Subject: Self-propelled vacuum lifter for glazing crews

Hello,

We hire out site machinery and pay for every repair ourselves. Our glazing customers still set heavy panes with a crane or six people. We want a mobile machine that grips a pane by vacuum, drives it to the opening and sets it in place, worked by one person. We would take 150 a year.

It must handle 800 kg close in and 400 kg at full reach, which must be at least 2.1 m ahead of its nose. An upright pane's middle should get to 4 m above the floor. Sloping roof panes, up to 60 degrees from upright, are set from below. Operators can rarely park square to the opening, so an upright pane must turn up to 75 degrees to either side, turn from landscape to portrait, and move the last 50 mm sideways without driving.

It has to pass a 1.1 m doorway and ride in goods hoists that allow 2,400 kg. Floors are firm, but up to 2 degrees off level. Unladen it should travel at 4 km/h. It works in rain and dust, sets twenty panes a day and charges overnight from a 230 V socket. Our fleet is 24 V, so please stay with that.

EN 13155 applies, in workshops and on building sites. If the power fails, the pane must stay held and the operator must still be able to set it down.

We can pay about €40,000 each. Wear parts should be standard sizes that our own fitters can change at a depot.

We know you as a steel cutting and welding shop. We will not fund casting patterns or forging dies, and your fitters will build these by hand with ordinary lifting gear.

Regards,
Fleet engineering

The designer's answer:

**Two weights at two distances**

The machine has to balance the pane over its front wheels. Legs reaching forward would stand where the glass and the sill are, so I use a counterweight behind. With the boom level, the cups stand 1,300 mm ahead of the front axle drawn in and 2,700 mm extended. The pane then asks for 800 × 1.3 = 1,040 kg·m or 400 × 2.7 = 1,080 kg·m. The panes ask for nearly the same, but the boom and head move out too, so full reach decides how much of the hoist's 2,400 kg goes into ballast.

The wheelbase is 1,680 mm, with the boom's pivot over the rear, 1,540 mm behind the front axle and 1,210 mm up. A cast counterweight needs a pattern, which the customer won't fund. I hang 28 plates, cut from 20 mm steel and about 23 kg each, on four 40 mm studs, and weld more weight into the neck and tub. I estimate tipping at 1,430 kg retracted and 532 kg extended. The second is only 1.33 times the rating, so a load limiter reads boom length, angle, cylinder pressure and rear axle load.

The body is 660 mm wide, which is narrow for a raised pane. Four legs swing out by hand and put their feet 1.85 and 2.02 m apart. They stand behind the front axle, so they steady the machine sideways only. Hydraulic legs would be easier to use, but at €40,000 I choose drop pins. A tiller steers the rear wheels.

**Reach without a long nose**

One telescopic stage of 1,400 mm, with the 675 mm that the larger tube keeps between its pads at full stroke, would put the outer boom's mouth 2.1 m from the pivot. That is nearly where the wrist now stands when drawn in, and the 800 kg pane would move out with it. Two stages of 700 mm solve this. The outer boom is welded from plate; the sliding ones are bought S500MH tube, 110 × 150 × 6 and 80 × 120 × 8. At full reach the pane alone bends the larger tube with 3.92 kN × 2.89 m = 11.3 kNm, about 95 MPa. Drawn in, 800 kg bends the smaller one with 7.85 × 1.35 = 10.6 kNm, about 128 MPa. The harder case is the pads pressing on the tube walls, which I estimate at up to 310 MPa. So the acetal pads are 160 mm long, and the flat ones reach the tube's corners, where the wall is stiff. I still want a yield of 465 MPa (1.5 × 310) or more. S355 would leave a factor of only 1.15, so both tubes are of a steel that yields at 500, which costs more.

The lift cylinder, 90 mm bore at 180 bar, pushes 114 kN. Its lever is 427 mm with the boom level, giving over 48 kNm against roughly 30 for the pane and boom. At 60 degrees the lever falls to 288 mm and gives 33 kNm, where about 16 is needed. Each telescope cylinder pushes 35 kN; pane and booms weigh about 10 kN along a steep boom, before pad friction.

**A wrist that holds when the power goes**

Tilt covers 125 degrees. A cylinder working straight on the 113 mm crank would have a lever of about 113 × cos 62.5° = 52 mm at the ends, or 3.8 kNm. The rated pane asks for about 4.5 at the head-down end and 5.4 at the head-up end. A rocker and two bowed links give levers of 71 and 91 mm there, so 73 kN of pull makes 5.2 and 6.6 kNm.

Swivel, side shift and rotation are electric and self-locking, which spares the wrist more oil hoses. The swivel's worm drive is rated at 1,500 Nm and the limiter stops at 1,100. The pane hangs 470 mm ahead of the swivel pin, so leaning 15 degrees costs 7.85 × 0.47 × sin 15° = 0.96 kNm, plus the head's own weight. The side shift pushes 9 kN over 60 mm each way. The slewing drive's 800 Nm turns an 800 kg pane held 100 mm off centre.

At the front, a bought 24 V drive axle gives 310 Nm, or 1.35 kN at the tyres, and 4.1 kN at peak. A loaded machine on a 2 degree ramp needs about 1.6 kN, so ramps use the short-term rating.

**Holding the glass**

At −75 kPa a cup sealing on 260 mm pulls 4.0 kN, and with a friction of 0.5 it holds 2.0 kN of upright pane. Eight cups hold 16 kN against 7.85. They belong to two circuits, spread crosswise, each with its own pump, tank and board. One circuit alone holds 8.0 kN, which only just carries 800 kg. On building sites each circuit must hold twice the load. For 800 kg that means sixteen such cups and a heavier head on a boom whose tipping margin is already thin. I keep eight and give the key a "site" position that limits the load to 400 kg. For 800 there, a bolt-on frame must add eight cups. The limiter must sense it, to free 800 kg and keep the boom drawn in, and tilt must still be checked with its weight. Rain may halve the friction, leaving 8.0 kN for 800 kg, so pull tests on wet glass must set the cups' number and the limiter's load.

The vacuum valves keep their state without power. Holding valves lock the cylinders, and a pull cable opens the lift cylinder's lowering valve.

**Made from plate, repaired from a catalogue**

At 150 a year nearly everything is cut plate, sawn tube and turned bar. Plate up to 12 mm is laser-cut and 20 mm and over is plasma-cut. Welding pulls bores out of line, so bearing seats and pin bores are finished afterwards. Forks are welded within 2 mm and shimmed to 0.5 mm of play, and keeper plates hold the pivot pins whatever a fork's final width. The cup frame is zinc-plated tube with drain holes. The silicone cup seals need the one small mould.

The main pivots run in standard bronze bushes, the kingpin in 30210 bearings and the rear hubs in 6206. Cylinders, drives, pumps and valves are bought. The control boxes are welded shut, with a gasketed lid and cables leaving through the floor.

An energy chain carries two vacuum tubes, two tilt hoses and one multicore cable to the jib. The second telescope cylinder is fed through the first one's rod, so it adds nothing to the chain.

Assembly runs from the welded chassis to steering and wheels, then lift cylinder, pedestal and ballast, then batteries and pumps. The booms are nested on a bench and hoisted in. Head, hoses, tiller and hood follow. For service the hood comes off with ten screws, and the pads in the boom mouths slide out.

**Against the brief**

- 800 kg close in, 400 kg extended: met in cylinder force. Grip, tipping and tube stress are estimates, to be proof-loaded.
- Reach: met, 2.4 m ahead of the bumper.
- Height: met, 4.4 m to an upright pane's middle at 60 degrees of boom, fully out and so with up to 400 kg.
- Roof panes at 60 degrees: met only with the boom above 31 degrees, so with the wrist above about 2.5 m.
- Turning 75 degrees: met, 90 for an upright pane, with the legs out once the boom is raised. A rated pane lying flat swings only about 8 degrees.
- Landscape to portrait: met. Sideways 50 mm: met, 60.
- Doorway: met, 1,000 mm over the leg brackets and 950 over the cup frame turned on end.
- Mass: I budgeted 1,850 kg, and my tally of pieces is nearer 2,120. Both are under 2,400; the first machine is to be weighed.
- Speed: met, 5 km/h with the boom drawn in and low.
- Floors at 2 degrees: to be tested. The limiter allows them; from 3 degrees the boom only lowers and draws in. On its wheels the machine tips at an estimated 6 degrees sideways, its weakest direction.
- Twenty panes a day: 110 A for about 140 s each is 86 Ah of 150, before any driving; to be tested. A 20 A charger restores that overnight.
- 24 V: met.
- One operator: missed, as steering by hand is too heavy; the rest to be tested.
- EN 13155: in the workshop both circuits together grip twice the load by a slim margin, to be tested. On building sites 800 kg is missed, and the limit is 400. Each dry circuit holds twice that by only 8.0 kN against 7.85, so more cups or a lower limit must add margin.
- Power failure: valves hold pane and boom; the tanks' holding time and the lowering speed are to be tested. Setting down is missed in front of a wall: telescope and tilt stay locked, so from 60 degrees the falling boom carries the wrist up to 1.9 m forward and turns the pane face down. A hand pump must move both.
- Rain and dust: missed in grip if friction halves; the rest to be tested.
- Standard wear parts: met for bushes and bearings; missed for boom pads and cup seals, which are our own spares. Spare pads must be faced to their boom's gap, and those on the tubes' tails need the booms drawn apart, so a depot change is to be tried. Solid bronze cup guides would be a third spare of our own, so each guide is a steel sleeve that stops its cup, with two catalogue 16 mm bushes inside. Would you accept pads and seals as our spares?
- Patterns and dies: met, none.
- Building by hand: the hung ballast goes on in 23 kg plates; chassis, booms and head are still to be weighed and tried on an ordinary hoist.
- Price: not costed; bought parts and welding hours must be added up before release. Plate ballast, hand-set legs and one pump for all the cylinders serve it; the stronger tubes and power steering won't.

Two more weak spots remain. Steering by hand while standing still may take up to 225 Nm at the kingpin, which is heavy. At the lowered tiller's 0.72 m that is over 300 N, so a 24 V motor must help, but only while the driver pulls, as the tiller swings with the kingpin. The rocker's knee bushes see about 97 MPa if the tilt cylinder pushes at 180 bar, and 113 at its 210 bar relief, so I put them on the inspection list. They must also be checked against their maker's limit, and widened if they pass it.

**Too few cups, a heavy tiller**

The model that follows has neither the frame with eight more cups nor the steering motor yet. I still have to work out the frame's tubes, vacuum lines and weight, and the motor's gear and how it senses the driver's pull. Both hold up its release, and so do the missing hand pump and the pull tests on wet glass, which may ask for more cups or a lower limit.

design.py (build123d, millimetres) builds the pieces and their assembly, and ends with product, the parts list, where each made piece names the folder of its shop programs. Its other words: bodies: what moves as one, the first standing still; joins: how the copies of a body hold; joints: a tree, each at 0 in the pose drawn; stops: copies that meet at the end of a range; loops: pins that close a linkage; rolls: how it runs on the floor; springs: their two ends; cables: drawn only; order: each copy with the way it comes from, and how far; show: about six seconds of the product at work; along: threaded on before the wire is fixed; slings: cloth or cord fast to two bodies; carries: the load of its use; yearly: how many are made in a year; spec: the ratings, loads, sizes and flows of such a product; drives: what moves each axis; tools: tool points with their payload. Part 1 of 5:

FILE: design.py
"""Mobile vacuum glazing robot, 800 kg. X runs forward from the front axle, Z up from the floor."""

import math
from functools import cache

from build123d import *


# ---------------------------------------------------------------- stock and fits
SHEET, TRAY_T, THIN, BOOM_T, WALL, PLATE, THICK = 2, 3, 6, 8, 10, 12, 20  # sheet and plate
WELD_GAP = 0.4  # round a boss or tube that is welded into a cut hole
RUN = 0.06  # off the diameter of a ground pin or rod
TIGHT = 0.03  # interference of a rolling bearing's seat
PITCH = {3: 0.5, 4: 0.7, 5: 0.8, 6: 1, 8: 1.25, 10: 1.5, 12: 1.75, 16: 2, 20: 2.5}
CORE = {3: 2.5, 4: 3.3, 5: 4.2, 6: 5, 8: 6.8, 10: 8.5, 12: 10.2, 16: 14, 20: 17.5}
CLEAR = {3: 3.4, 4: 4.5, 5: 5.5, 6: 6.6, 8: 9, 10: 11, 12: 13.5, 16: 17.5, 20: 22}
SUNK_HEAD = {8: 17.92, 10: 22.4}  # ISO 10642
BUSH = {50: (60, 40, 68, 5), 40: (50, 30, 58, 5), 30: (38, 20, 46, 4)}  # ISO 4379: outside, length, flange, its thickness
RAM_PIN_D, LINK_PIN_D, LINK_BUSH_D = 25, 30, 38
SMALL_CAP, PIN_CAP, LARGE_CAP = (38, 6, 8), (52, 8, 10), (65, 8, 10)  # across, thick, screw
SHIM, SHIM_PLAY = 2, 0.5  # a fork is welded within 2, and its shims are chosen to leave this play
FORK_GAP, SHIM_RINGS = SHIM + SHIM_PLAY, {30: 42, 40: 50, 50: 63}  # DIN 988: bore and outside
KEEPERS = {30: (4, 6, (20, 11)), 40: (6, 8, (25, 15)), 50: (7, 8, (40, 22))}  # for each size of pin: depth of its slot, the keeper's screws and where they lie
KEEPER_PLAY, PIN_TAIL = 0.2, 12  # round the keeper in its slot, and the pin's length past the fork
PANEL_HOLE, GROMMET_HOLE = 22.5, 60
SWITCH, SWITCH_HOLES, SWITCH_SEAT, SWITCH_GAP = (32, 20, 10), ((-8, 0), (8, 0)), 5.8, 2  # inductive

# ---------------------------------------------------------------- chassis
BODY_Y, FLOOR_Z = 330, 150
DECK_Z, BAY_Y = FLOOR_Z + WALL, BODY_Y - THIN
FRONT_R, FRONT_W, FRONT_Y, FRONT_PCD, FRONT_HUB_Y = 230, 205, 337.5, 101.6, 372
ARCH_R = 252
TAIL_X, NECK_Y, NECK_LOW, NECK_HIGH, NECK_PLATE_Y = -1790, 95, 462, 655, 126
SPINE_Y, NECK_TOP = NECK_Y - PLATE, NECK_HIGH + THICK
RAKE_FOOT, RAKE_HEAD = (-1130, DECK_Z), (-1271, NECK_HIGH)  # the tub's sloping back
CROSS_X, NOSE_X = -270, 282
NOSE_WALL_Y, SEAT_Z, SEAT_BOLT = 170, 275, (52, 25)
SEAT_Y = NOSE_WALL_Y + BOOM_T / 2
PACK_SHELF_Z, NOSE_SHELF_Z = 298, 420
PACK_Z = PACK_SHELF_Z + BOOM_T
LIFT_FOOT, LIFT_EYE_Y = (-1027, 260), 31
BALLAST_STUDS, STUD_D, BALLAST_PLATES = ((-1738, 560), (-1455, 560)), 40, 14
BALLAST_PLAY, STUD_SHORT = 4, 6  # in the plasma-cut holes, and under the stack's face so that the caps clamp a thin stack too
BALLAST_Y = NECK_Y + BALLAST_PLATES * THICK
# The level boom tips at 1430 kg retracted (rated 800) and at 532 kg extended (rated 400, a factor of 1.33).
WEIGHT_T, NECK_WEIGHTS, BAY_WEIGHTS, TAIL_WEIGHTS, NECK_WEIGHT_X = 40, 2, 5, 4, -1600  # neck and bay weights on each side
SENSOR_CABLE_X, SENSOR_HOLES, SENSOR_FOOT = -1520, ((0, -38), (0, 38)), 7
HOSE_WAY = (-1505, 120, 70)  # through the neck and the pedestal's foot: x, length, width

HOOD = ((NOSE_X + SHEET, 335), (NOSE_X + SHEET, 425), (118, 562), (-280, 742), (-1275, 742))
HOOD_BEVEL, HOOD_HEM_Z, HOOD_SLOT = 40, 652, (-975, 140)
HOOD_Y = BODY_Y + SHEET - HOOD_BEVEL
HOOD_SCREWS, NOSE_SCREW = ((-1245, 672), (-990, 672), (-520, 672), (-115, 594)), (230, 358)

LEG, LEG_WALL, LEG_LENGTH, LEG_HEEL, LEG_EAR_X = 60, 6, 650, 25, -474
LEG_CORE, LEG_ROOT, LEG_NUT, LEG_CAP = (35, LEG - 2 * LEG_WALL - WELD_GAP), 90, 45, 3  # blocks in the tube: width and height, and their lengths
LEG_BORE = 20.5  # for the M20 pivot
LEG_PIN, LEG_PIN_HOLE, LEG_PIN_R = (16, 100), 16.5, 46  # a pin drops through fork and leg, spread or stowed
LEGS = (((-410, 372), 58), ((-325, 436), 118))  # pivot, and how far it swings out from lying along the body
LEG_OVER, LEG_STOP = 4, 45  # it swings so far past its outer hole, and meets a stop of this length
LEG_Z, LEG_FORK = DECK_Z + SHIM, LEG + 2 * SHIM + SHIM_PLAY
LEG_CABLES, SHELF_CABLES = (-372, 300), (-351, 108)  # holes in floor and shelf for the legs' switches
FOOT_ROD, FOOT_PAD_H, FOOT_THREAD = 270, 26, 20
FOOT_ROD_Z = FOOT_PAD_H - FOOT_THREAD

# ---------------------------------------------------------------- steering
KING_X, REAR_R, REAR_W, REAR_Y, REAR_PCD = -1680, 200, 115, 135, 110
STEER = 80
KING_D, HOUSING_D, TAPER = 50, 110, (50, 90, 21.75)  # bearing 30210
HOUSING_Z = NECK_LOW - PLATE
KING_SEAL, KING_SUNK, KING_SHIM, NIPPLE_Z = (60, 8), 10, 0.5, 634  # shaft seal DIN 3760 60 x 90 x 8, and the depth of the bearings behind it
KING_TOP = NECK_TOP - KING_SUNK - KING_SHIM
CROWN_Z, YOKE_Y, CROWN_NOSE = 416, 52, 30
STOP_PIN, STOP_R = (16, 24), 88
STEER_SWITCH_X = KING_X - 92  # over the crown's nose
AXLE_D, HUB_Y, HUB_LENGTH, HUB_FACE, HUB_BEARING = 40, 95, 80, 37, (30, 62, 16)  # bearing 6206
JOURNAL, HUB_SEAT, HUB_FLOAT = 29.985, 61.98, 0.2  # g6 under the standing rings, N7 round the turning ones; the outboard ring stops short of its shoulder
HUB_SPACER = HUB_LENGTH - 2 * HUB_BEARING[2]
KING_CAP_H, KING_DOWEL = 20, (12, 30)
KING_SCREWS, KING_DOWELS = ((-14, 0), (14, 0)), ((0, -14), (0, 14))  # the screws clamp the cap on the shim that sets the bearings, the dowels carry the tiller's torque
TILLER_Z, TILLER_BAR, TILLER_ROOT, TILLER_CLAMP_R, TILLER_SWING = 740, 40, 105, 80, 55
TILLER_D, TILLER_WALL, TILLER_LEAN, TILLER_BEND, TILLER_BEND_R = 35, 3, 48, 45, 105
TILLER_LOWER, TILLER_UPPER, TILLER_BOLT = 128, 368, 25  # set back, so that upright it steers 25 clear of the raised boom's heel
TILLER_LUG_Y = TILLER_BAR / 2 + 0.2

# ---------------------------------------------------------------- pedestal and control boxes
PIVOT, CHEEK_Y, PIVOT_BOSS = (-1540, 1210), 46, (90, 113)
FOOT_TOP = NECK_TOP + THICK
PEDESTAL_BOLTS = [(x, y) for x in (-1580, -1455, -1330) for y in (-108, 108)]
PEDESTAL_TOE, PEDESTAL_WAIST, PEDESTAL_BACK = (-1325, FOOT_TOP), (-1405, 1020), -1595
BOX_X, BOX_Z, BOX_W, BOX_H, BOX_DEPTH = -1432, 880, 248, 276, 200
BOX_Y = CHEEK_Y + PLATE
BOX_SCREWS = [(x, z) for x in (-105, 5) for z in (-112, 112)]
COVER_SCREWS, COVER_SCREW_DEPTH, CLINCH_HOLE = (-105, 0, 105), BOX_DEPTH - 15, 5.4
GASKET, COVER_PLAY, COVER_LAP = (12, 5), 0.3, 26  # foam strip, which the box's rim squeezes by 30 %
COVER_DEPTH = BOX_DEPTH + 0.7 * GASKET[1] + SHEET
INLET_AT = (40, 120)  # in the charger box's rear side
BOX_DEVICES, BOX_DEVICE_DEPTH, BOX_GROMMET = (85, 5, -70), 130, (-70, 130)
BOARD, BOARDS_AT, BOARD_INSET, BOARD_T, STANDOFF_H = (100, 80), ((-56, -52), (56, -52)), 5, 1.6, 8  # one for each vacuum circuit
BOARD_HOLES = [(i * (BOARD[0] / 2 - BOARD_INSET), j * (BOARD[1] / 2 - BOARD_INSET)) for i in (-1, 1) for j in (-1, 1)]
STANDOFFS = [(u + x, v + y) for u, v in BOARDS_AT for x, y in BOARD_HOLES]
PLUGS = {"supply": (-26, -29), "pump": (0, -29), "alarm": (26, -29), "valve": (-20, 29), "remote": (20, 29)}  # on the board
PLUG_H, BOX_STUD, EARTH_AT = 12, (4, 12), (45, 85)
RECEIVER_AT, RECEIVER_HOLES = (-30, 50), ((-72, 0), (72, 0))
CHARGER_AT, CHARGER_HOLES = (0, 0), ((-100, -40), (100, -40), (-100, 40), (100, 40))

# ---------------------------------------------------------------- under the hood
BATTERY, BATTERY_AT, BATTERY_ROD, BATTERY_PLAY = (483, 170, 240), (-858, 210), 96, 3
TANK_X, TANK_H, TANK_HOLES = (-850, -700), 340, ((-56, -56), (56, 56))
PACK_AT, PACK_HOLES, PACK_H = (-470, -30), ((-85, -22), (-85, 22), (85, -22), (85, 22)), 170
BANK_HOLES = ((-50, 0), (50, 0))
CONTACTOR_AT, FUSE_AT, SWITCHGEAR_HOLES = (-325, -220), (-325, 200), ((0, -50), (0, 50))
PUMP_AT, PUMP_HOLES = ((-165, -85), (-165, 85)), ((-50, -48), (-50, 48), (50, -48), (50, 48))
CONTROLLER_AT, CONTROLLER_HOLES = (30, 0), ((-60, -80), (-60, 80), (60, -80), (60, 80))
LIMITER_AT, LIMITER_HOLES, LIMITER_BOX = (-328, 0), ((0, -73), (0, 73)), (64, 130, 36)
LIFT_BLOCK_Y, PRESSURE_PORTS, PRESSURE_H, LOWERING_AT = 30, ((72, 108), (72, 142)), 32, (82, 0, 195)  # on the lift cylinder's valve block

# ---------------------------------------------------------------- boom: s along it from the pivot, n above
LIFT_ANGLE, BOOM_N = 42, 200
BOOM_Y, BOOM_LOW, BOOM_HIGH, BOOM_HEEL, BOOM_MOUTH = 64, 106, 294, -125, 1415
LIFT_TOP, HOIST, LIFT_BOSS = (428, 5), (380, 424), (75, 64)
MIDDLE, MIDDLE_TAIL, MIDDLE_MOUTH = (110, 150, 6), -50, 1580
INNER, INNER_TAIL, INNER_TIP = (80, 120, 8), 640, 2420
STROKE, MIDDLE_OUT, INNER_OUT = 700, 50, 680
PAD_GAP, PAD_T = 9, 8.8  # each pad is faced to suit its boom's measured gap and runs greased; its dry back holds it by friction
PAD_LENGTH, PAD_NOSE = 160, 30  # a pad ends just ahead of its screws and reaches back into the tube, to spread its load along the wall
SIDE_PAD, FLAT_PAD = (110, ((0, -37), (0, 37))), (84, ((-14, -20), (14, -20)))  # width, screws; the flat pads reach the tube's corners
OUTER_PAD_S, MIDDLE_PAD_S, PAD_INSERT = 1350, 1540, (9, 5)  # inserts and screw tips lie 3.8 under the sliding face
BUTTON, BUTTON_S, BUTTON_TURNS = (55, 20, 5.5), 45, (90, 180, 270)  # across, spigot and its length; from the tail; round the tube
TAIL_PAD, TAIL_SPIGOTS, TAIL_PAD_S = (130, 84), (-35, 35), 75  # on top, out to the tube's corners
TAIL_T = 8.2  # pads and buttons on the tails are faced to 0.8 under the narrowest spot of their measured bore
RAM_N, RAM_Y, RAM_BASE_S, RAM_SADDLE_S, RAM_D, RAM_ROD = 340, 32, 452, 1240, 60, 30
BRACKET_S, COLLAR_Y, FORK_S = 1480, 70, 2300
RAM_MOUTH_S, PORT_BLOCK, PORT_Y = 1385, 40, 11  # two G1/8 ports on the first rod feed the second cylinder
CHAIN_Y, CHAIN_W, CHAIN_H, CHAIN_PITCH = -122, 68, 36, 45
CHAIN_LOW, CHAIN_HIGH, CHAIN_LOOP_S, CHAIN_FIXED_S = 170, 382, 551, 930
CHAIN_SCREW = (30, 18)  # past the last link, and each side of the middle
TRAY_S, TRAY_N, TRAY_W, TRAY_BRACKETS, TRAY_STUDS = (248, 1128), (122, 190), 96, (320, 1040), (-25, 25)
TRAY_TIES, TRAY_TIE_N = (485, 675, 865), 143
HEEL_CLAMP, HEEL_SLOPE, BUNDLE, CLAMP_FOOT = (-20, 255), -28, 30, 28  # the lines round the heel lie in one bundle
REEL_AT, REEL_R, REEL_WIRE, WIRE_LUG_S = (700, 140), 65, (100, 200), 2330  # on the boom's left side: its foot (s, n) and its wire (y, n)
GUIDE_S, GUIDE_N, ROLLER_LENGTH = 1110, CHAIN_HIGH - CHAIN_H / 2 - SHEET, 90

# ---------------------------------------------------------------- jib and tilt linkage
JIB_Y, JIB_PINS = 67, ((2470, 322), (2470, 97))
WRIST, ROCKER_FOOT, TRUNNION = (2950, 135), (2718, 171), (2510, 445)
ROCKER_LENGTH, ROCKER_ANGLE, TILT_ANGLE, CRANK = 260, 75, 46, (18, 112)
ROCKER_Y, LINK_Y, EAR_Y, LINK_BOW, LINK_W = 18, 31, 52, 70, 68
FORK_Y, HUB = JIB_Y - FORK_GAP - PLATE, (55, 2 * (JIB_Y - FORK_GAP - BUSH[30][3]))
TRUNNION_Y, TRUNNION_PCD, TRUNNION_SPIGOT = 48, 68, 50
TILT_ROD, TILT_PISTON = 440, 45  # from the eye to the piston's back, and the piston's length
TILT_SHUT, TILT_STROKE = 111, 250  # from trunnion to eye with the cylinder shut; the ends of its stroke are the head's stops

# ---------------------------------------------------------------- head: u forward from the wrist, w above
SEAT_BACK, SWIVEL_U, JAW_LOW, SWIVEL_TOP = 36, 150, -74, 164
SWIVEL_TUBE, SWIVEL_Y, SWIVEL_NOSE, SWIVEL_SWING = (70, 127), 76, 222, 90
TUBE_LOW = JAW_LOW + SHIM + BUSH[40][3]
WORM_TOP = TUBE_LOW + SWIVEL_TUBE[1] + BUSH[40][3]
JAW_HIGH = WORM_TOP + FORK_GAP
# The worm drive rides on the swivel's tube, clear of the jaw, which takes only its torque through six shoulder screws.
WORM_CASE, WORM_RING, WORM_CENTRES = (200, 54), (140, 68, 62), 110  # across and high; across, pilot bore and under the case's top
WORM_CASE_BOLTS, WORM_RING_BOLTS = (170, 6, 30), (110, 8, 22.5)  # circle, count, first angle
TORQUE_SCREW, TORQUE_HOLE, WORM_PILOT = (16, 25, 12, 18), 16.5, 12
SWIVEL_MOTOR_AT, WORM_NECK = (55, -110, 82), THICK + 2 * FORK_GAP  # from the case's top on the swivel's axis
SWIVEL_PLATES = (-65, WORM_TOP - WORM_RING[2] - PLATE)
FITTING_HOLES = [(u, y) for u in (150,) for y in (-70, -30, 30, 70)]  # from the swivel's axis
JUNCTION_U, JUNCTION_HOLES, JUNCTION_BOX = 195, ((0, -55), (0, 55)), (52, 80, 44)
TILT_SENSOR_AT, TILT_SENSOR_HOLES, TILT_CABLE_W = (330, -45), ((-27, 0), (27, 0)), -100
SLIDE_RODS, SLIDE_Y, CARRIAGE_Y, SHIFT = ((410, 45), (410, -115)), 110, 200, 60
ACTUATOR_AT, ACTUATOR_HOLES = (350, -170), ((-28, -28), (28, -28), (-28, 28), (28, 28))
CARRIAGE_U, CARRIAGE_ENDS, ROTATION_W = 441, (-214, 82), 10
SLEW_H, SLEW_PCD, RING_PCD, SLEW_BORE = 62, 190, 130, 70  # 7 inch slewing drive

# ---------------------------------------------------------------- cup frame: x across, y up, z toward the pane
TUBE, TUBE_WALL, BEAM_AT, ARM_AT, ARM_REACH, CUP_AT = 50, 3, 170, (183, 550), 460, 335
CUP_D, CUP_PLATE, CUP_PORT, CUP_GAP, CUP_TRAVEL, STEM_THREAD = 280, (260, 14), 50, 27, 14, 18
STEM_D, STEM_GUIDE_D, GUIDE_FLANGE = 16, 25, 3
STEM_BUSH = (18, 20, 1)  # ISO 3547: outside, length; and its depth in the guide, whose ends stop the cup
CUP_SPRING = (1.8, 31, 2.5, 45)  # wire, outside, active coils, free length
VALVE_H, VALVE_COLLAR, SLEEVE_TRAVEL = 46, (6, 12), 8  # a slide valve on each cup
MANIFOLD_AT, MANIFOLD_HOLES, HOSE_Z = 112, ((-62, 0), (62, 0)), 57  # manifolds and tubes stay 20 behind a pane whose cups are on their stops


# ---------------------------------------------------------------- frames
def polar(radius, angle, centre=(0, 0)):
    return centre[0] + radius * math.cos(math.radians(angle)), centre[1] + radius * math.sin(math.radians(angle))


def heading(start, end):
    return math.degrees(math.atan2(end[1] - start[1], end[0] - start[0]))


def ring_of(pcd, count, start=45):
    return [polar(pcd / 2, start + 360 * k / count) for k in range(count)]


def shifted(centre, points):
    return [(centre[0] + x, centre[1] + y) for x, y in points]


def keeper_screws(diameter, centre=(0, 0)):
    x, y = KEEPERS[diameter][2]
    return shifted(centre, [(x, -y), (x, y)])


def pitched(point, angle):
    """A frame at (x, z) whose X rises by angle."""
    return Pos(point[0], 0, point[1]) * Rot(0, -angle, 0)


def upright(y):
    """Stands a flat piece in the XZ plane, its thickness running from y toward -Y."""
    return Pos(0, y, 0) * Rot(90, 0, 0)


def pair(inner, thickness):
    return [upright(-inner), upright(inner + thickness)]


def crosswise(x):
    """Stands a flat piece in the YZ plane, its thickness running from x toward +X."""
    return Location(Plane.YZ.offset(x))


def aim(point, way):
    return Location(Plane(origin=point, z_dir=way))


def outward(point, y):
    """Both ends of a pin through (x, z), each with its Z pointing away from the middle."""
    return [Pos(point[0], side * y, point[1]) * Rot(-90 * side, 0, 0) for side in (-1, 1)]


def across(point, y):
    """A frame on the axis through (x, z), at y, with its Z along +Y."""
    return Pos(point[0], y, point[1]) * Rot(-90, 0, 0)


def world(frame, *point):
    return [round(v, 3) for v in (frame * Pos(*point)).position]


def way(frame, *direction):
    return [round(v, 6) for v in ((frame * Pos(*direction)).position - frame.position).normalized()]


GROUND, FLIP = Location(), Rot(180, 0, 0)
BOOM = pitched(PIVOT, LIFT_ANGLE)
LIFT_EYE = polar(math.hypot(*LIFT_TOP), LIFT_ANGLE + heading((0, 0), LIFT_TOP), PIVOT)
LIFT_RAM, LIFT_LENGTH = pitched(LIFT_FOOT, heading(LIFT_FOOT, LIFT_EYE) - 90), math.dist(LIFT_FOOT, LIFT_EYE)
KNEE = polar(ROCKER_LENGTH, ROCKER_ANGLE, ROCKER_FOOT)
CRANK_PIN = polar(math.hypot(*CRANK), heading((0, 0), CRANK) - TILT_ANGLE, WRIST)
LINK_LENGTH, TILT_LENGTH = math.dist(KNEE, CRANK_PIN), math.dist(TRUNNION, KNEE)
ROCKER, LINK = BOOM * pitched(ROCKER_FOOT, ROCKER_ANGLE), BOOM * pitched(KNEE, heading(KNEE, CRANK_PIN))
TILT_RAM = BOOM * pitched(TRUNNION, heading(TRUNNION, KNEE) - 90)
HEAD = BOOM * pitched(WRIST, -TILT_ANGLE)
SWIVEL = HEAD * Pos(SWIVEL_U, 0, 0)
SLEW = HEAD * crosswise(CARRIAGE_U + PLATE) * Pos(0, ROTATION_W)
FRAME = SLEW * Pos(0, 0, SLEW_H)
CUPS = [FRAME * Pos(i * x, j * CUP_AT) * Rot(0, 0, 0 if (i > 0) == (x == ARM_AT[0]) else 180) for x in ARM_AT for i in (-1, 1) for j in (-1, 1)]
KING = Pos(KING_X, 0, 0)
TILLER = pitched((KING_X, TILLER_Z), TILLER_LEAN)
TILLER_TOP = (TILLER * Pos(0, 0, TILLER_ROOT + TILLER_LOWER) * Pos(TILLER_BEND_R, 0, 0) * Rot(0, TILLER_BEND, 0) * Pos(-TILLER_BEND_R, 0, TILLER_UPPER))
FRONT_HUBS, REAR_HUBS = outward((0, FRONT_R), FRONT_HUB_Y), outward((KING_X, REAR_R), HUB_Y)
LEG_FRAMES = [Pos(x, side * y, LEG_Z) * Rot(0, 0, 180 - side * swing) for side in (-1, 1) for (x, y), swing in LEGS]
FEET = [leg * Pos(LEG_LENGTH, 0, -LEG_Z) for leg in LEG_FRAMES]
LEG_SWITCHES = [(x + along * (LEG_PIN[0] / 2 + SWITCH_GAP + SWITCH[0] / 2), side * y)
                for side in (-1, 1) for (pivot, swing), along in zip(LEGS, (1, -1)) for x, y in [polar(LEG_PIN_R, 180 - swing, pivot)]]
NEAR_BOX, FAR_BOX = Pos(BOX_X, -BOX_Y, BOX_Z) * Rot(90, 0, 0), Pos(BOX_X, BOX_Y, BOX_Z) * Rot(0, 0, 180) * Rot(90, 0, 0)


# ---------------------------------------------------------------- sketches
def closed(runs):
    """A face from (start, middle, end) arcs, or bare corners, joined by straight lines."""
    edges = []
    for (start, middle, end), following in zip(runs, runs[1:] + runs[:1]):
        if middle is not None:
            edges.append(Edge.make_three_point_arc(start, middle, end))
        if (end - following[0]).length > 1e-6:
            edges.append(Edge.make_line(end, following[0]))
    face = Face(Wire(edges))
    return face if face.normal_at().Z > 0 else -face


def outline(*corners):
    """A polygon from corners (x, y), or (x, y, radius) where they are rounded."""
    points, runs = [Vector(*c[:2]) for c in corners], []
    for k, corner in enumerate(corners):
        here = points[k]
        if len(corner) < 3:
            runs.append((here, None, here))
            continue
        back, ahead = (points[k - 1] - here).normalized(), (points[(k + 1) % len(points)] - here).normalized()
        half = math.acos(back.dot(ahead)) / 2
        reach = corner[2] / math.tan(half)
        runs.append((here + back * reach, here + (back + ahead).normalized() * (corner[2] / math.sin(half) - corner[2]), here + ahead * reach))
    return closed(runs)


def oblong(x0, x1, y0, y1, radius=0):
    return outline(*[(x, y, radius) if radius else (x, y) for x, y in ((x0, y0), (x1, y0), (x1, y1), (x0, y1))])


def symmetric(*corners):
    """An outline from its half on the +Y side."""
    return outline(*corners, *[(c[0], -c[1], *c[2:]) for c in reversed(corners)])


def wrap(*circles):
    """A taut band, anticlockwise round circles (x, y, radius); a negative radius is a hollow."""
    normals = [heading(a, b) - math.degrees(math.acos((a[2] - b[2]) / math.dist(a[:2], b[:2]))) for a, b in zip(circles, circles[1:] + circles[:1])]
    runs = []
    for k, (x, y, radius) in enumerate(circles):
        turn = (normals[k] - normals[k - 1]) % 360 - 360 * (radius < 0)
        start, middle, end = (Vector(*polar(radius, normals[k - 1] + turn * f, (x, y))) for f in (0, 0.5, 1))
        runs.append((start, middle if radius else None, end))
    return closed(runs)


def arc_slot(centre, radius, start, end, width):
    middle, half = (start + end) / 2, math.copysign(90, end - start)
    at = lambda r, angle: Vector(*polar(r, angle, centre))
    tip = lambda angle, side: Vector(*polar(width / 2, angle + side * half, polar(radius, angle, centre)))
    outer, inner = radius + width / 2, radius - width / 2
    return closed([(at(outer, start), at(outer, middle), at(outer, end)), (at(outer, end), tip(end, 1), at(inner, end)),
                   (at(inner, end), at(inner, middle), at(inner, start)), (at(inner, start), tip(start, -1), at(outer, start))])


def inset(points, depth):
    """A line of corners moved to its left by depth."""
    lefts = [heading(a, b) + 90 for a, b in zip(points, points[1:])]
    turns = [(a, (b - a + 180) % 360 - 180) for a, b in zip(lefts[:1] + lefts, lefts + lefts[-1:])]
    return [polar(depth / math.cos(math.radians(turn / 2)), left + turn / 2, point) for point, (left, turn) in zip(points, turns)]


def folded(points, thickness, radius):
    """The section of a bent sheet whose outside runs anticlockwise through points."""
    inner = inset(points, thickness)[::-1]
    return outline(points[0], *[(*p, radius + thickness) for p in points[1:-1]], points[-1], inner[0], *[(*p, radius) for p in inner[1:-1]], inner[-1])


def section(*corners):
    """Half the section of a round piece, from corners (radius, z)."""
    return Plane.XZ * outline(*corners)


def stepped(outside, inside=(), edge=0.5, start=0):
    """The section of a turned piece from its steps (diameter, length), with every outside corner chamfered."""
    def stairs(steps):
        z, points = start, []
        for diameter, length in steps:
            points += [(diameter / 2, z), (diameter / 2, z := z + length)]
        return points
    ring = [Vector(*p) for p in stairs(outside) + stairs(inside or [(0, sum(length for _, length in outside))])[::-1]]
    corners = []
    for before, here, after in zip(ring[-1:] + ring, ring, ring[1:] + ring[:1]):
        back, ahead = before - here, after - here
        cut = min(edge, 0.4 * back.length, 0.4 * ahead.length)
        corners += [here + back.normalized() * cut, here + ahead.normalized() * cut] if here.X > 0 and ahead.cross(back).Z > 0 else [here]
    return section(*[(p.X, p.Y) for p in corners])


def tube_section(width, height, wall):
    """Cold-formed hollow section: corners of twice the wall."""
    outer, inner = oblong(-width / 2, width / 2, -height / 2, height / 2, 2 * wall), oblong(wall - width / 2, width / 2 - wall, wall - height / 2, height / 2 - wall, wall)
    return Face(outer.outer_wire(), [inner.outer_wire()])


def hexagon(flats):
    return outline(*ring_of(flats / math.cos(math.radians(30)), 6, 0))


# ---------------------------------------------------------------- features, added to the piece that is being built
def holes(diameter, *places, depth=2000):
    """Through holes along the Z of each place; with a depth, only so far to each side of it."""
    with Locations(*places):
        Cylinder(diameter / 2, 2 * depth, mode=Mode.SUBTRACT)


def window(face):
    extrude(face, 2000, both=True, mode=Mode.SUBTRACT)


def tapped(size, depth, *places):
    """Blind tapped holes down from each place: the thread, three pitches of core hole, the drill's point."""
    floor, core = depth + 3 * PITCH[size], CORE[size] / 2
    hole = Solid.revolve(section((0, 0), (size / 2, 0), (size / 2, -depth), (core, -depth), (core, -floor), (0, -floor - 0.6 * core)), 360, Axis.Z)
    with Locations(*places):
        add(hole, mode=Mode.SUBTRACT)


def blind(diameter, depth, *places):
    hole = Solid.revolve(section((0, 0), (diameter / 2, 0), (diameter / 2, -depth), (0, -depth - 0.3 * diameter)), 360, Axis.Z)
    with Locations(*places):
        add(hole, mode=Mode.SUBTRACT)


def countersunk(size, *places):
    with Locations(*places):
        CounterSinkHole(CLEAR[size] / 2, SUNK_HEAD[size] / 2, counter_sink_angle=90)


def flange(start, end, thickness, radius, angle, *corners):
    """Bends a flange up from the edge start-end, the sheet lying left of it; corners: (along the edge, out from the bend)."""
    edge = Pos(*start) * Rot(0, 0, heading(start, end) + 180)
    hinge = Axis((0, 0, thickness + radius), (1, 0, 0))
    bend = Solid.revolve(Plane.XZ * oblong(-math.dist(start, end), 0, 0, thickness), angle, hinge)
    leaf = Solid.extrude(outline(*[(-c[0], *c[1:]) for c in corners]), (0, 0, thickness)).rotate(hinge, angle)
    add([edge * bend, edge * leaf])


def barrel(diameter, start, end, mode=Mode.ADD):
    axis = Vector(end) - Vector(start)
    add(Solid.make_cylinder(diameter / 2, axis.length, Plane(origin=start, z_dir=axis)), mode=mode)


def block(x0, x1, y0, y1, z0, z1, radius=0, mode=Mode.ADD):
    extrude(Pos(0, 0, z0) * oblong(x0, x1, y0, y1, radius), z1 - z0, mode=mode)


# ================================================================ chassis
def leg_ear(side, room=0):
    """The corners of the ear that carries one side's two stabilisers; room is left for their stops and the stops' welds."""
    inner, front = BODY_Y + room, CROSS_X - room
    return [(LEG_EAR_X, side * inner), (LEG_EAR_X, side * 412, 30), (-362, side * 500, 40), (front, side * 500, 20), (front, side * inner)]


def leg_holes(side):
    """Each leg's pivot, and the holes for its pin, stowed and spread."""
    for (x, y), swing in LEGS:
        holes(LEG_BORE, (x, side * y))
        holes(LEG_PIN_HOLE, *[polar(LEG_PIN_R, 180 - side * turn, (x, side * y)) for turn in (0, swing)])


def make_floor():
    with BuildPart() as floor:
        extrude(symmetric((-1325, NECK_Y), (-1225, NECK_Y), (-1225, BODY_Y), *leg_ear(1)[:-1]), WALL)
        for side in (-1, 1):
            leg_holes(side)
            holes(20, (LEG_CABLES[0], side * LEG_CABLES[1]))
        holes(4, *[p for at in LEG_SWITCHES for p in shifted(at, SWITCH_HOLES)])
        holes(8, *[(BATTERY_AT[0], side * BATTERY_AT[1] + y) for side in (-1, 1) for y in (-BATTERY_ROD, BATTERY_ROD)])
        holes(8, *[p for x in TANK_X for p in shifted((x, 0), TANK_HOLES)])
        holes(25, (-1200, 0), (-450, 0))  # drains
    return floor.part


def make_spine():
    with BuildPart() as spine:
        extrude(outline((TAIL_X, NECK_LOW), (-1385, NECK_LOW, 50), (-1325, DECK_Z), (CROSS_X - WALL, DECK_Z), (CROSS_X - WALL, PACK_SHELF_Z),
                        (-640, PACK_SHELF_Z), (-960, 380, 200), (-1270, NECK_HIGH), (TAIL_X, NECK_HIGH)), PLATE)
        holes(LIFT_BOSS[0] + WELD_GAP, LIFT_FOOT)
        holes(STUD_D + WELD_GAP, *BALLAST_STUDS)
    return spine.part


def make_side_plate():
    edge = inset(HOOD, HOOD_BEVEL + 12)
    with BuildPart() as side:
        extrude(outline((-1225, DECK_Z), (0, DECK_Z), (edge[2][0], 400), edge[2], edge[3], (-1272, edge[4][1]), RAKE_HEAD, (-1141, 200), (-1235, 200)), THIN)
        holes(2 * ARCH_R, (0, FRONT_R))
        holes(6, *HOOD_SCREWS)
        holes(9, (-1043, 472), (-963, 472))
    return side.part


def make_back_wall():
    with BuildPart() as wall:
        extrude(oblong(0, BAY_Y - NECK_Y, 0, math.dist(RAKE_FOOT, RAKE_HEAD) - 4), WALL)
    return wall.part


def make_cross_wall():
    with BuildPart() as wall:
        extrude(outline((-BAY_Y, DECK_Z), (BAY_Y, DECK_Z), (BAY_Y, 678), (NOSE_WALL_Y + 30, 722), (-NOSE_WALL_Y - 30, 722), (-BAY_Y, 678)), WALL)
        window(oblong(-140, 140, 550, 670, 30))
        for low, high, half, y in ((345, 505, 135, 0), (360, 630, 40, -250), (360, 630, 40, 250)):
            window(oblong(y - half, y + half, low, high, 30))
    return wall.part


def make_nose_wall():
    top = SEAT_Z + PLATE
    with BuildPart() as wall:
        extrude(outline((CROSS_X, DECK_Z), (-150, DECK_Z, 30), (-85, top, 10), (85, top, 10), (135, 195, 30), (NOSE_X - THIN, 195), (NOSE_X - THIN, 412), (112, 548), (CROSS_X, 722)), BOOM_T)
        window(outline((-215, 470, 25), (140, 470, 15), (-215, 635, 25)))
    return wall.part


def make_axle_seat():
    with BuildPart() as seat:
        extrude(oblong(-70, 70, -44, 44, 8), PLATE)
        holes(12, *[(i * SEAT_BOLT[0], j * SEAT_BOLT[1]) for i in (-1, 1) for j in (-1, 1)])
    return seat.part


def make_nose_shelf():
    with BuildPart() as shelf:
        extrude(oblong(CROSS_X, 200, -NOSE_WALL_Y, NOSE_WALL_Y), THIN)
        holes(5, *[p for at in PUMP_AT for p in shifted(at, PUMP_HOLES)])
        holes(6, *shifted(CONTROLLER_AT, CONTROLLER_HOLES))
        window(oblong(-45, 35, 100, 160, 10))
    return shelf.part


def make_pack_shelf():
    with BuildPart() as shelf:
        extrude(oblong(-595, CROSS_X - WALL, -BAY_Y, BAY_Y), BOOM_T)
        holes(8, *shifted(PACK_AT, PACK_HOLES))
        holes(6, *shifted(CONTACTOR_AT, SWITCHGEAR_HOLES), *shifted(FUSE_AT, SWITCHGEAR_HOLES))
        holes(5, *shifted(LIMITER_AT, LIMITER_HOLES))
        holes(20, *[(SHELF_CABLES[0], side * SHELF_CABLES[1]) for side in (-1, 1)])
    return shelf.part


def make_bumper():
    radius, low, high = 8, 195, HOOD[0][1] - 2
    half, height = BODY_Y - THIN - radius, high - low
    with BuildPart() as bumper:
        extrude(outline((-half, low), (half, low), (half, high), (270, high), (270, 380, 12), (-270, 380, 12), (-270, high), (-half, high)), THIN)
        for start, end in (((half, low), (half, high)), ((-half, high), (-half, low))):
            flange(start, end, THIN, radius, 90, (0, 0), (height, 0), (height, 18), (0, 18))
        holes(6, (-NOSE_SCREW[0], NOSE_SCREW[1]), NOSE_SCREW)
    return bumper.part


def make_neck_bottom():
    with BuildPart() as plate:
        extrude(symmetric((TAIL_X, NECK_PLATE_Y, 10), (-1480, NECK_PLATE_Y, 10), (-1480, SPINE_Y), (-1372, SPINE_Y)), PLATE)
        holes(HOUSING_D + WELD_GAP, (KING_X, 0))
        holes(20, (SENSOR_CABLE_X, 0))
        holes(4, *shifted((STEER_SWITCH_X, 0), SWITCH_HOLES))
    return plate.part


def make_neck_top():
    x, length, width = HOSE_WAY
    with BuildPart() as plate:
        extrude(oblong(TAIL_X, -1295, -NECK_PLATE_Y, NECK_PLATE_Y, 12), THICK)
        holes(HOUSING_D + WELD_GAP, (KING_X, 0))
        window(oblong(x - length / 2, x + length / 2, -width / 2, width / 2, 20))
        holes(16, *PEDESTAL_BOLTS)
    return plate.part


def make_tail_plate():
    with BuildPart() as plate:
        extrude(oblong(-SPINE_Y, SPINE_Y, NECK_LOW, NECK_HIGH), WALL)
        holes(22, (0, NIPPLE_Z))  # for the grease gun
    return plate.part


def make_neck_wall():
    with BuildPart() as plate:
        extrude(oblong(-SPINE_Y, SPINE_Y, 0, 294), WALL)
    return plate.part


def make_kingpin_housing():
    length, seat, depth = NECK_TOP - HOUSING_Z, TAPER[1] - TIGHT, KING_SUNK + TAPER[2]
    with BuildPart() as housing:
        revolve(stepped([(HOUSING_D, length)], [(seat, depth), (80, length - 2 * depth), (seat, depth)], 1))
        holes(6, aim((-HOUSING_D / 2, 0, NIPPLE_Z - HOUSING_Z), (-1, 0, 0)), depth=20)
    return housing.part


def make_stop_pin():
    with BuildPart() as pin:
        Cylinder(STOP_PIN[0] / 2, STOP_PIN[1], align=(Align.CENTER, Align.CENTER, Align.MIN))
    return pin.part


def make_lift_boss():
    with BuildPart() as boss:
        revolve(stepped([LIFT_BOSS], [(40, LIFT_BOSS[1])], 1))
    return boss.part


def make_keeper_boss():
    plain = make_lift_boss()
    with BuildPart() as boss:
        add(plain)
        tapped(KEEPERS[40][1], 13, *[(*p, LIFT_BOSS[1]) for p in keeper_screws(40)])
    return boss.part


def make_ballast_stud():
    length = BALLAST_Y - SPINE_Y - STUD_SHORT
    with BuildPart() as stud:
        revolve(stepped([(STUD_D, length)], edge=1))
        tapped(10, 38, (0, 0, length))
    return stud.part


def make_ballast_plate():
    with BuildPart() as plate:
        extrude(outline((TAIL_X, 465, 5), (-1390, 465, 60), (-1338, 205, 5), (-1148, 205, 5), (-1276, NECK_HIGH - 2, 5), (TAIL_X, NECK_HIGH - 2, 5)), THICK)
        # Its weight lies ahead of both studs: it hangs on the front one and bears up against the rear one.
        holes(STUD_D + BALLAST_PLAY, *[(x, z + side * BALLAST_PLAY / 2) for (x, z), side in zip(BALLAST_STUDS, (1, -1))])
    return plate.part


def make_neck_weight():
    with BuildPart() as weight:
        extrude(outline((-1303, DECK_Z), (-1095, DECK_Z), (-1095, 260), (-1162, 538, 10), (NECK_WEIGHT_X, 538, 10), (NECK_WEIGHT_X, NECK_LOW + 4, 10), (-1360, NECK_LOW + 4, 6)), WEIGHT_T)
    return weight.part


def make_tail_weight():
    with BuildPart() as weight:
        extrude(oblong(TAIL_X + WALL + 1, NECK_WEIGHT_X - 2, -SPINE_Y, SPINE_Y, 8), WEIGHT_T)
        holes(HOUSING_D + 4, (KING_X, 0))
    return weight.part


def make_bay_weight():
    slope = heading(RAKE_FOOT, RAKE_HEAD)
    foot, head = (polar(along, slope, polar(WALL, slope - 90, RAKE_FOOT)) for along in (14, math.dist(RAKE_FOOT, RAKE_HEAD) - 10))
    with BuildPart() as weight:
        extrude(outline(foot, (-1108, foot[1]), (-1108, head[1], 10), head), WEIGHT_T)
    return weight.part


# ================================================================ hood
def make_hood_top():
    end, width = HOOD_SLOT
    with BuildPart() as top:
        extrude(folded([*HOOD, (HOOD[-1][0], 705)], SHEET, SHEET), HOOD_Y, both=True)
        extrude(Plane.XZ.offset(-HOOD[-1][1]) * outline((-1300, -width / 2), (end, -width / 2, 30), (end, width / 2, 30), (-1300, width / 2)), 50, both=True, mode=Mode.SUBTRACT)
        holes(CLEAR[6] + 1.4, *[aim((NOSE_X, NOSE_SCREW[1], side * NOSE_SCREW[0]), (1, 0, 0)) for side in (-1, 1)], depth=10)
    return top.part


def make_hood_side():
    """The left skirt, with one bevel bent in under each facet of the top."""
    setback, gap = 2 * SHEET * math.tan(math.radians(22.5)), 1
    profile = [*HOOD[:-1], (HOOD[-1][0] + 2 * SHEET, HOOD[-1][1])]
    crease, rim = inset(profile, HOOD_BEVEL + setback), inset(profile, 2.5)
    reach = (HOOD_BEVEL - 1.1) * math.sqrt(2) - setback
    with BuildPart() as side:
        extrude(outline(*crease, (crease[-1][0], HOOD_HEM_Z), (-300, HOOD_HEM_Z, 900), (46, 486), (46, profile[0][1])), SHEET)
        holes(2 * ARCH_R, (0, FRONT_R))
        for k in range(len(crease) - 1):
            slope = heading(crease[k], crease[k + 1])
            start, end = polar(gap * (k > 0), slope, crease[k]), polar(-gap * (k < 3), slope, crease[k + 1])
            along = lambda p: Vector(*p).sub(Vector(*start)).dot(Vector(*polar(1, slope)))
            flange(start, end, SHEET, SHEET, 45, (0, 0), (along(end), 0), (along(rim[k + 1]) - gap * (k < 3), reach), (along(rim[k]) + gap * (k > 0), reach))
        holes(CLEAR[6] + 1.4, *HOOD_SCREWS, depth=3)
    return side.part


def make_hood_side_right():
    skirt = make_hood_side()
    with BuildPart() as side:
        add(skirt.mirror(Plane.XY))
    return side.part


# ================================================================ stabilisers
def make_leg_bracket():
    with BuildPart() as bracket:
        extrude(outline(*leg_ear(-1)), WALL)
        leg_holes(-1)
    return bracket.part


def make_leg_shim():  # over and under the legs, chosen from 1 to 3 thick
    with BuildPart() as shim:
        extrude(outline(*leg_ear(-1, PLATE + 7)), SHIM)
        leg_holes(-1)
    return shim.part


def make_leg_stop():  # it sets the fork's height, and is welded on its back and ends
    with BuildPart() as stop:
        extrude(oblong(-LEG_STOP / 2, LEG_STOP / 2, 0, LEG_FORK), PLATE)
    return stop.part


def make_leg_rib():
    with BuildPart() as rib:
        extrude(oblong(LEG_EAR_X, CROSS_X - WALL, 0, BAY_Y - NECK_Y), WALL)
    return rib.part


def leg_core(start, length):
    block(start, start + length, -LEG_CORE[0] / 2, LEG_CORE[0] / 2, LEG / 2 - LEG_WALL - LEG_CORE[1], LEG / 2 - LEG_WALL)


def make_leg_root():
    with BuildPart() as root:
        leg_core(4 - LEG_HEEL, LEG_ROOT)
        holes(LEG_BORE, (0, 0))
        holes(LEG_PIN_HOLE, (LEG_PIN_R, 0))
    return root.part


def make_leg():
    with BuildPart() as leg:
        extrude(Plane.YZ.offset(-LEG_HEEL) * tube_section(LEG, LEG, LEG_WALL), LEG_HEEL + LEG_LENGTH + LEG / 2 - LEG_CAP)
        holes(LEG_BORE, (0, 0))
        holes(LEG_PIN_HOLE, (LEG_PIN_R, 0))
        holes(CLEAR[20], (LEG_LENGTH, 0))
    return leg.part


def make_leg_nut():
    with BuildPart() as nut:
        leg_core(-LEG_NUT / 2, LEG_NUT)
        holes(20, (0, 0))
    return nut.part


def make_leg_cap():
    with BuildPart() as cap:
        extrude(oblong(-LEG / 2, LEG / 2, -LEG / 2, LEG / 2, 2 * LEG_WALL), LEG_CAP)
    return cap.part


def make_foot_pad():
    with BuildPart() as pad:
        revolve(section((0, 0), (34, 0), (35, 1), (35, 8), (18, 15), (18, FOOT_PAD_H - 1), (17, FOOT_PAD_H), (0, FOOT_PAD_H)))
        holes(20, (0, 0))
    return pad.part


def make_foot_knob():
    lobes = [(*polar(24 if k % 2 == 0 else 36, 45 * k), 10 if k % 2 == 0 else -14) for k in range(8)]
    with BuildPart() as knob:
        extrude(wrap(*lobes), PLATE)
        holes(20, (0, 0))
    return knob.part


# ================================================================ steering
def make_kingpin():
    top, seat, land = KING_TOP - HOUSING_Z, (KING_D + TIGHT) / 2, TAPER[2] + 2
    with BuildPart() as pin:
        revolve(stepped([(45, THICK), (KING_SEAL[0], HOUSING_Z + KING_SUNK - CROWN_Z - THICK), (KING_D + TIGHT, top - KING_SUNK)], edge=1, start=CROWN_Z - HOUSING_Z))
        revolve(section((seat, KING_SUNK + land), (seat - 0.5, KING_SUNK + land + 2), (seat - 0.5, top - land - 2), (seat, top - land)), mode=Mode.SUBTRACT)  # relief between the seats
        tapped(10, 22, *[(x, y, top) for x, y in KING_SCREWS])
        blind(KING_DOWEL[0], KING_DOWEL[1] / 2 + 3, *[(x, y, top) for x, y in KING_DOWELS])
    return pin.part


def make_kingpin_shim():  # chosen so that the bearings run without play
    with BuildPart() as shim:
        Cylinder(KING_D / 2 - 1, KING_SHIM, align=(Align.CENTER, Align.CENTER, Align.MIN))
        holes(CLEAR[10], *KING_SCREWS)
        holes(KING_DOWEL[0] + 0.5, *KING_DOWELS)
    return shim.part


def make_yoke_crown():
    with BuildPart() as crown:
        extrude(symmetric((-102, CROWN_NOSE / 2, 4), (-62, CROWN_NOSE / 2, 5), (-62, 40, 10), (-36, 68, 10), (36, 68, 10), (62, 40, 10)), THICK)
        holes(45 + WELD_GAP, (0, 0))
        holes(12, *SENSOR_HOLES)  # for a driver
    return crown.part


def make_yoke_cheek():
    with BuildPart() as cheek:
        extrude(wrap((0, REAR_R, 42), (36, CROWN_Z, 0), (-36, CROWN_Z, 0)), PLATE)
        holes(AXLE_D + WELD_GAP, (0, REAR_R))
    return cheek.part


def make_rear_axle():
    journal = (JOURNAL, HUB_LENGTH - 0.5)  # short, so that the cap clamps the inner rings and their spacer
    half = HUB_Y + journal[1]
    with BuildPart() as axle:
        revolve(stepped([journal, (AXLE_D, 2 * HUB_Y), journal], edge=1, start=-half))
        tapped(8, 18, (0, 0, half), Pos(0, 0, -half) * FLIP)
        tapped(6, 11, *[aim((0, -AXLE_D / 2, along), (0, -1, 0)) for _, along in SENSOR_HOLES])  # on top, for the load sensor
    return axle.part


def make_rear_hub():
    width = HUB_BEARING[2]
    with BuildPart() as hub:
        revolve(stepped([(80, HUB_FACE - PLATE), (140, PLATE), (80, HUB_LENGTH - HUB_FACE)], [(HUB_SEAT, width), (55, HUB_SPACER - HUB_FLOAT), (HUB_SEAT, width + HUB_FLOAT)], 1))
        holes(12, *ring_of(REAR_PCD, 4))
    return hub.part


def make_hub_spacer():
    with BuildPart() as spacer:
        revolve(stepped([(40, HUB_SPACER)], [(HUB_BEARING[0] + 0.5, HUB_SPACER)], 1))
    return spacer.part


def make_steering_cap():
    with BuildPart() as cap:
        revolve(stepped([(KING_SEAL[0], KING_SUNK + 2), (100, KING_CAP_H - 2)], edge=1, start=-KING_SUNK))
        holes(CLEAR[10], *KING_SCREWS)
        holes(KING_DOWEL[0] + 0.1, *KING_DOWELS)
    return cap.part


def make_tiller_lug():
    base, first = NECK_TOP + KING_CAP_H - TILLER_Z, 90 + TILLER_LEAN
    with BuildPart() as lug:
        extrude(wrap((-36, base, 0), (36, base, 0), (0, 0, 28), *[(*polar(TILLER_CLAMP_R, first + k * TILLER_SWING / 2), 19) for k in range(3)]), WALL)
        holes(12.3, (0, 0))
        window(arc_slot((0, 0), TILLER_CLAMP_R, first + 0.35, first + TILLER_SWING - 0.35, CLEAR[10]))
    return lug.part


def make_tiller_root():
    with BuildPart() as root:
        block(-TILLER_BAR / 2, TILLER_BAR / 2, -TILLER_BAR / 2, TILLER_BAR / 2, -20, TILLER_ROOT)
        holes(12.2, across((0, 0), 0))
        holes(10, across((0, TILLER_CLAMP_R), 0))
    return root.part


def make_tiller_tube():
    top = (TILLER * Pos(0, 0, TILLER_ROOT)).inverse() * TILLER_TOP
    with BuildPart() as tube:
        with BuildLine(Plane.XZ) as path:
            lower = Line((0, 0), (0, TILLER_LOWER))
            CenterArc((TILLER_BEND_R, TILLER_LOWER), TILLER_BEND_R, 180, -TILLER_BEND)
            Line(polar(TILLER_BEND_R, 180 - TILLER_BEND, (TILLER_BEND_R, TILLER_LOWER)), (top.position.X, top.position.Z))
        with BuildSketch():
            Circle(TILLER_D / 2)
            Circle(TILLER_D / 2 - TILLER_WALL, mode=Mode.SUBTRACT)
        sweep(path=path.line)
        holes(CLEAR[8], top * across((0, -TILLER_BOLT), 0))
    return tube.part

# ================================================================ pedestal and control boxes
def make_pedestal_foot():
    x, length, width = HOSE_WAY
    with BuildPart() as foot:
        extrude(oblong(-1612, -1298, -NECK_PLATE_Y, NECK_PLATE_Y, 12), THICK)
        window(oblong(x - length / 2, x + length / 2, -width / 2, width / 2, 20))
        holes(CLEAR[16], *PEDESTAL_BOLTS)
    return foot.part


def make_pedestal_cheek():
    with BuildPart() as cheek:
        extrude(wrap((PEDESTAL_BACK, FOOT_TOP, 0), (*PEDESTAL_TOE, 0), (*PEDESTAL_WAIST, 0), (*PIVOT, 75), (PEDESTAL_BACK, PEDESTAL_WAIST[1], 0)), PLATE)
        holes(PIVOT_BOSS[0] + WELD_GAP, PIVOT)
        holes(8, *shifted((BOX_X, BOX_Z), BOX_SCREWS))
    return cheek.part


def make_pedestal_web():
    with BuildPart() as web:
        extrude(oblong(-CHEEK_Y, CHEEK_Y, 0, 330), WALL)
    return web.part


def make_pivot_boss():
    with BuildPart() as boss:
        revolve(stepped([PIVOT_BOSS], [(BUSH[50][0], PIVOT_BOSS[1])], 1, -PIVOT_BOSS[1] / 2))
    return boss.part


def box_shell(hand):
    """Back, roof and floor of a control box; hand is 1 on the right of the pedestal and -1 on the left."""
    half = BOX_H / 2
    with BuildPart() as shell:
        extrude(Plane.YZ * folded([(-half, BOX_DEPTH), (-half, 0), (half, 0), (half, BOX_DEPTH)], SHEET, SHEET), BOX_W / 2, both=True)
        holes(CLEAR[8], *[(hand * u, v) for u, v in BOX_SCREWS], depth=5)
        holes(PANEL_HOLE, *[aim((hand * u, half, BOX_DEVICE_DEPTH), (0, 1, 0)) for u in BOX_DEVICES], depth=5)
        holes(GROMMET_HOLE, aim((hand * BOX_GROMMET[0], -half, BOX_GROMMET[1]), (0, 1, 0)), depth=5)
    return shell.part


def make_control_box():
    shell = box_shell(1)
    with BuildPart() as box:
        add(shell)
        holes(4.2, *STANDOFFS, depth=5)
        holes(BOX_STUD[0], *shifted(RECEIVER_AT, RECEIVER_HOLES), depth=5)
    return box.part


def make_charger_box():
    shell = box_shell(-1)
    with BuildPart() as box:
        add(shell)
        holes(BOX_STUD[0], *shifted(CHARGER_AT, CHARGER_HOLES), depth=5)
        holes(5, EARTH_AT, depth=5)
    return box.part


def make_box_side():
    """Welded into a shell all along its edge."""
    half = BOX_H / 2 - SHEET
    with BuildPart() as side:
        extrude(outline((-half, SHEET, SHEET), (half, SHEET, SHEET), (half, BOX_DEPTH), (-half, BOX_DEPTH)), SHEET)
        holes(CLINCH_HOLE, *[(v, COVER_SCREW_DEPTH) for v in COVER_SCREWS])
    return side.part


def make_inlet_side():
    plain = make_box_side()
    with BuildPart() as side:
        add(plain)
        holes(PANEL_HOLE, INLET_AT)
    return side.part


def make_box_cover():
    """A lid that laps over the box on all four sides; z = 0 is its face."""
    x, y = BOX_W / 2 + COVER_PLAY - SHEET, BOX_H / 2 + COVER_PLAY - SHEET
    corners, relief, ear = [(-x, -y), (x, -y), (x, y), (-x, y)], 3, 4.8
    with BuildPart() as cover:
        extrude(outline(*corners), SHEET)
        for start, end in zip(corners, corners[1:] + corners[:1]):
            along, length = heading(start, end), math.dist(start, end) - 2 * relief
            flange(polar(relief, along, start), polar(-relief, along, end), SHEET, SHEET, 90,
                   (0, 0), (length, 0), (length + ear, 4), (length + ear, COVER_LAP), (-ear, COVER_LAP), (-ear, 4))
        holes(CLEAR[5], *[aim((0, v, COVER_DEPTH - COVER_SCREW_DEPTH), (1, 0, 0)) for v in COVER_SCREWS])
    return cover.part


def make_cover_gasket():
    (width, thickness), x, y = GASKET, BOX_W / 2, BOX_H / 2
    with BuildPart() as gasket:
        block(-x, x, -y, y, 0, thickness, 2)
        window(oblong(width - x, x - width, width - y, y - width))
    return gasket.part


def make_vacuum_board():
    with BuildPart() as board:
        extrude(oblong(-BOARD[0] / 2, BOARD[0] / 2, -BOARD[1] / 2, BOARD[1] / 2), BOARD_T)
        holes(3.2, *BOARD_HOLES)
    return board.part


def make_battery_stop():
    half, rim = BATTERY[1] / 2 + BATTERY_PLAY, 14
    with BuildPart() as stop:
        extrude(symmetric((rim, half + rim, 6), (-45, half + rim, 3), (-45, half), (BATTERY_PLAY, half)), WALL)
    return stop.part


def make_battery_bar():
    with BuildPart() as bar:
        extrude(oblong(-20, 20, -BATTERY_ROD - 14, BATTERY_ROD + 14, 5), THIN)
        holes(CLEAR[8], (0, -BATTERY_ROD), (0, BATTERY_ROD))
    return bar.part


# ================================================================ outer boom
def make_boom_side():
    with BuildPart() as side:
        extrude(wrap((0, 0, 90), (150, 50, -42), (322, 58, -40), (*LIFT_TOP, 56), (560, BOOM_LOW - 40, -40), (BOOM_MOUTH, BOOM_LOW, 0), (BOOM_MOUTH, BOOM_HIGH, 0),
                     (520, BOOM_HIGH + 25, -25), (RAM_BASE_S, RAM_N, 32), (*HOIST, 34), (262, BOOM_HIGH + 30, -30), (-85, BOOM_HIGH - 45, 45), (-85, 115, 52)), BOOM_T)
        holes(80 + WELD_GAP, (0, 0))
        holes(LIFT_BOSS[0] + WELD_GAP, LIFT_TOP)
        holes(30 + WELD_GAP, HOIST)
        holes(RAM_PIN_D, (RAM_BASE_S, RAM_N))
        holes(CLEAR[8], *shifted((OUTER_PAD_S, BOOM_N), SIDE_PAD[1]))
        holes(6, polar(CLAMP_FOOT, HEEL_SLOPE - 90, HEEL_CLAMP))  # for the hose clamp
    return side.part


def make_boom_chord():
    with BuildPart() as chord:
        extrude(oblong(BOOM_HEEL + 40, BOOM_MOUTH, -BOOM_Y, BOOM_Y), WALL)
        holes(CLEAR[8], *shifted((OUTER_PAD_S, 0), FLAT_PAD[1]))
    return chord.part


def make_mouth_strap():
    with BuildPart() as strap:
        extrude(oblong(-35, 35, -BOOM_Y - BOOM_T, BOOM_Y + BOOM_T, 5), WALL)
        holes(CLEAR[8], *FLAT_PAD[1])
    return strap.part
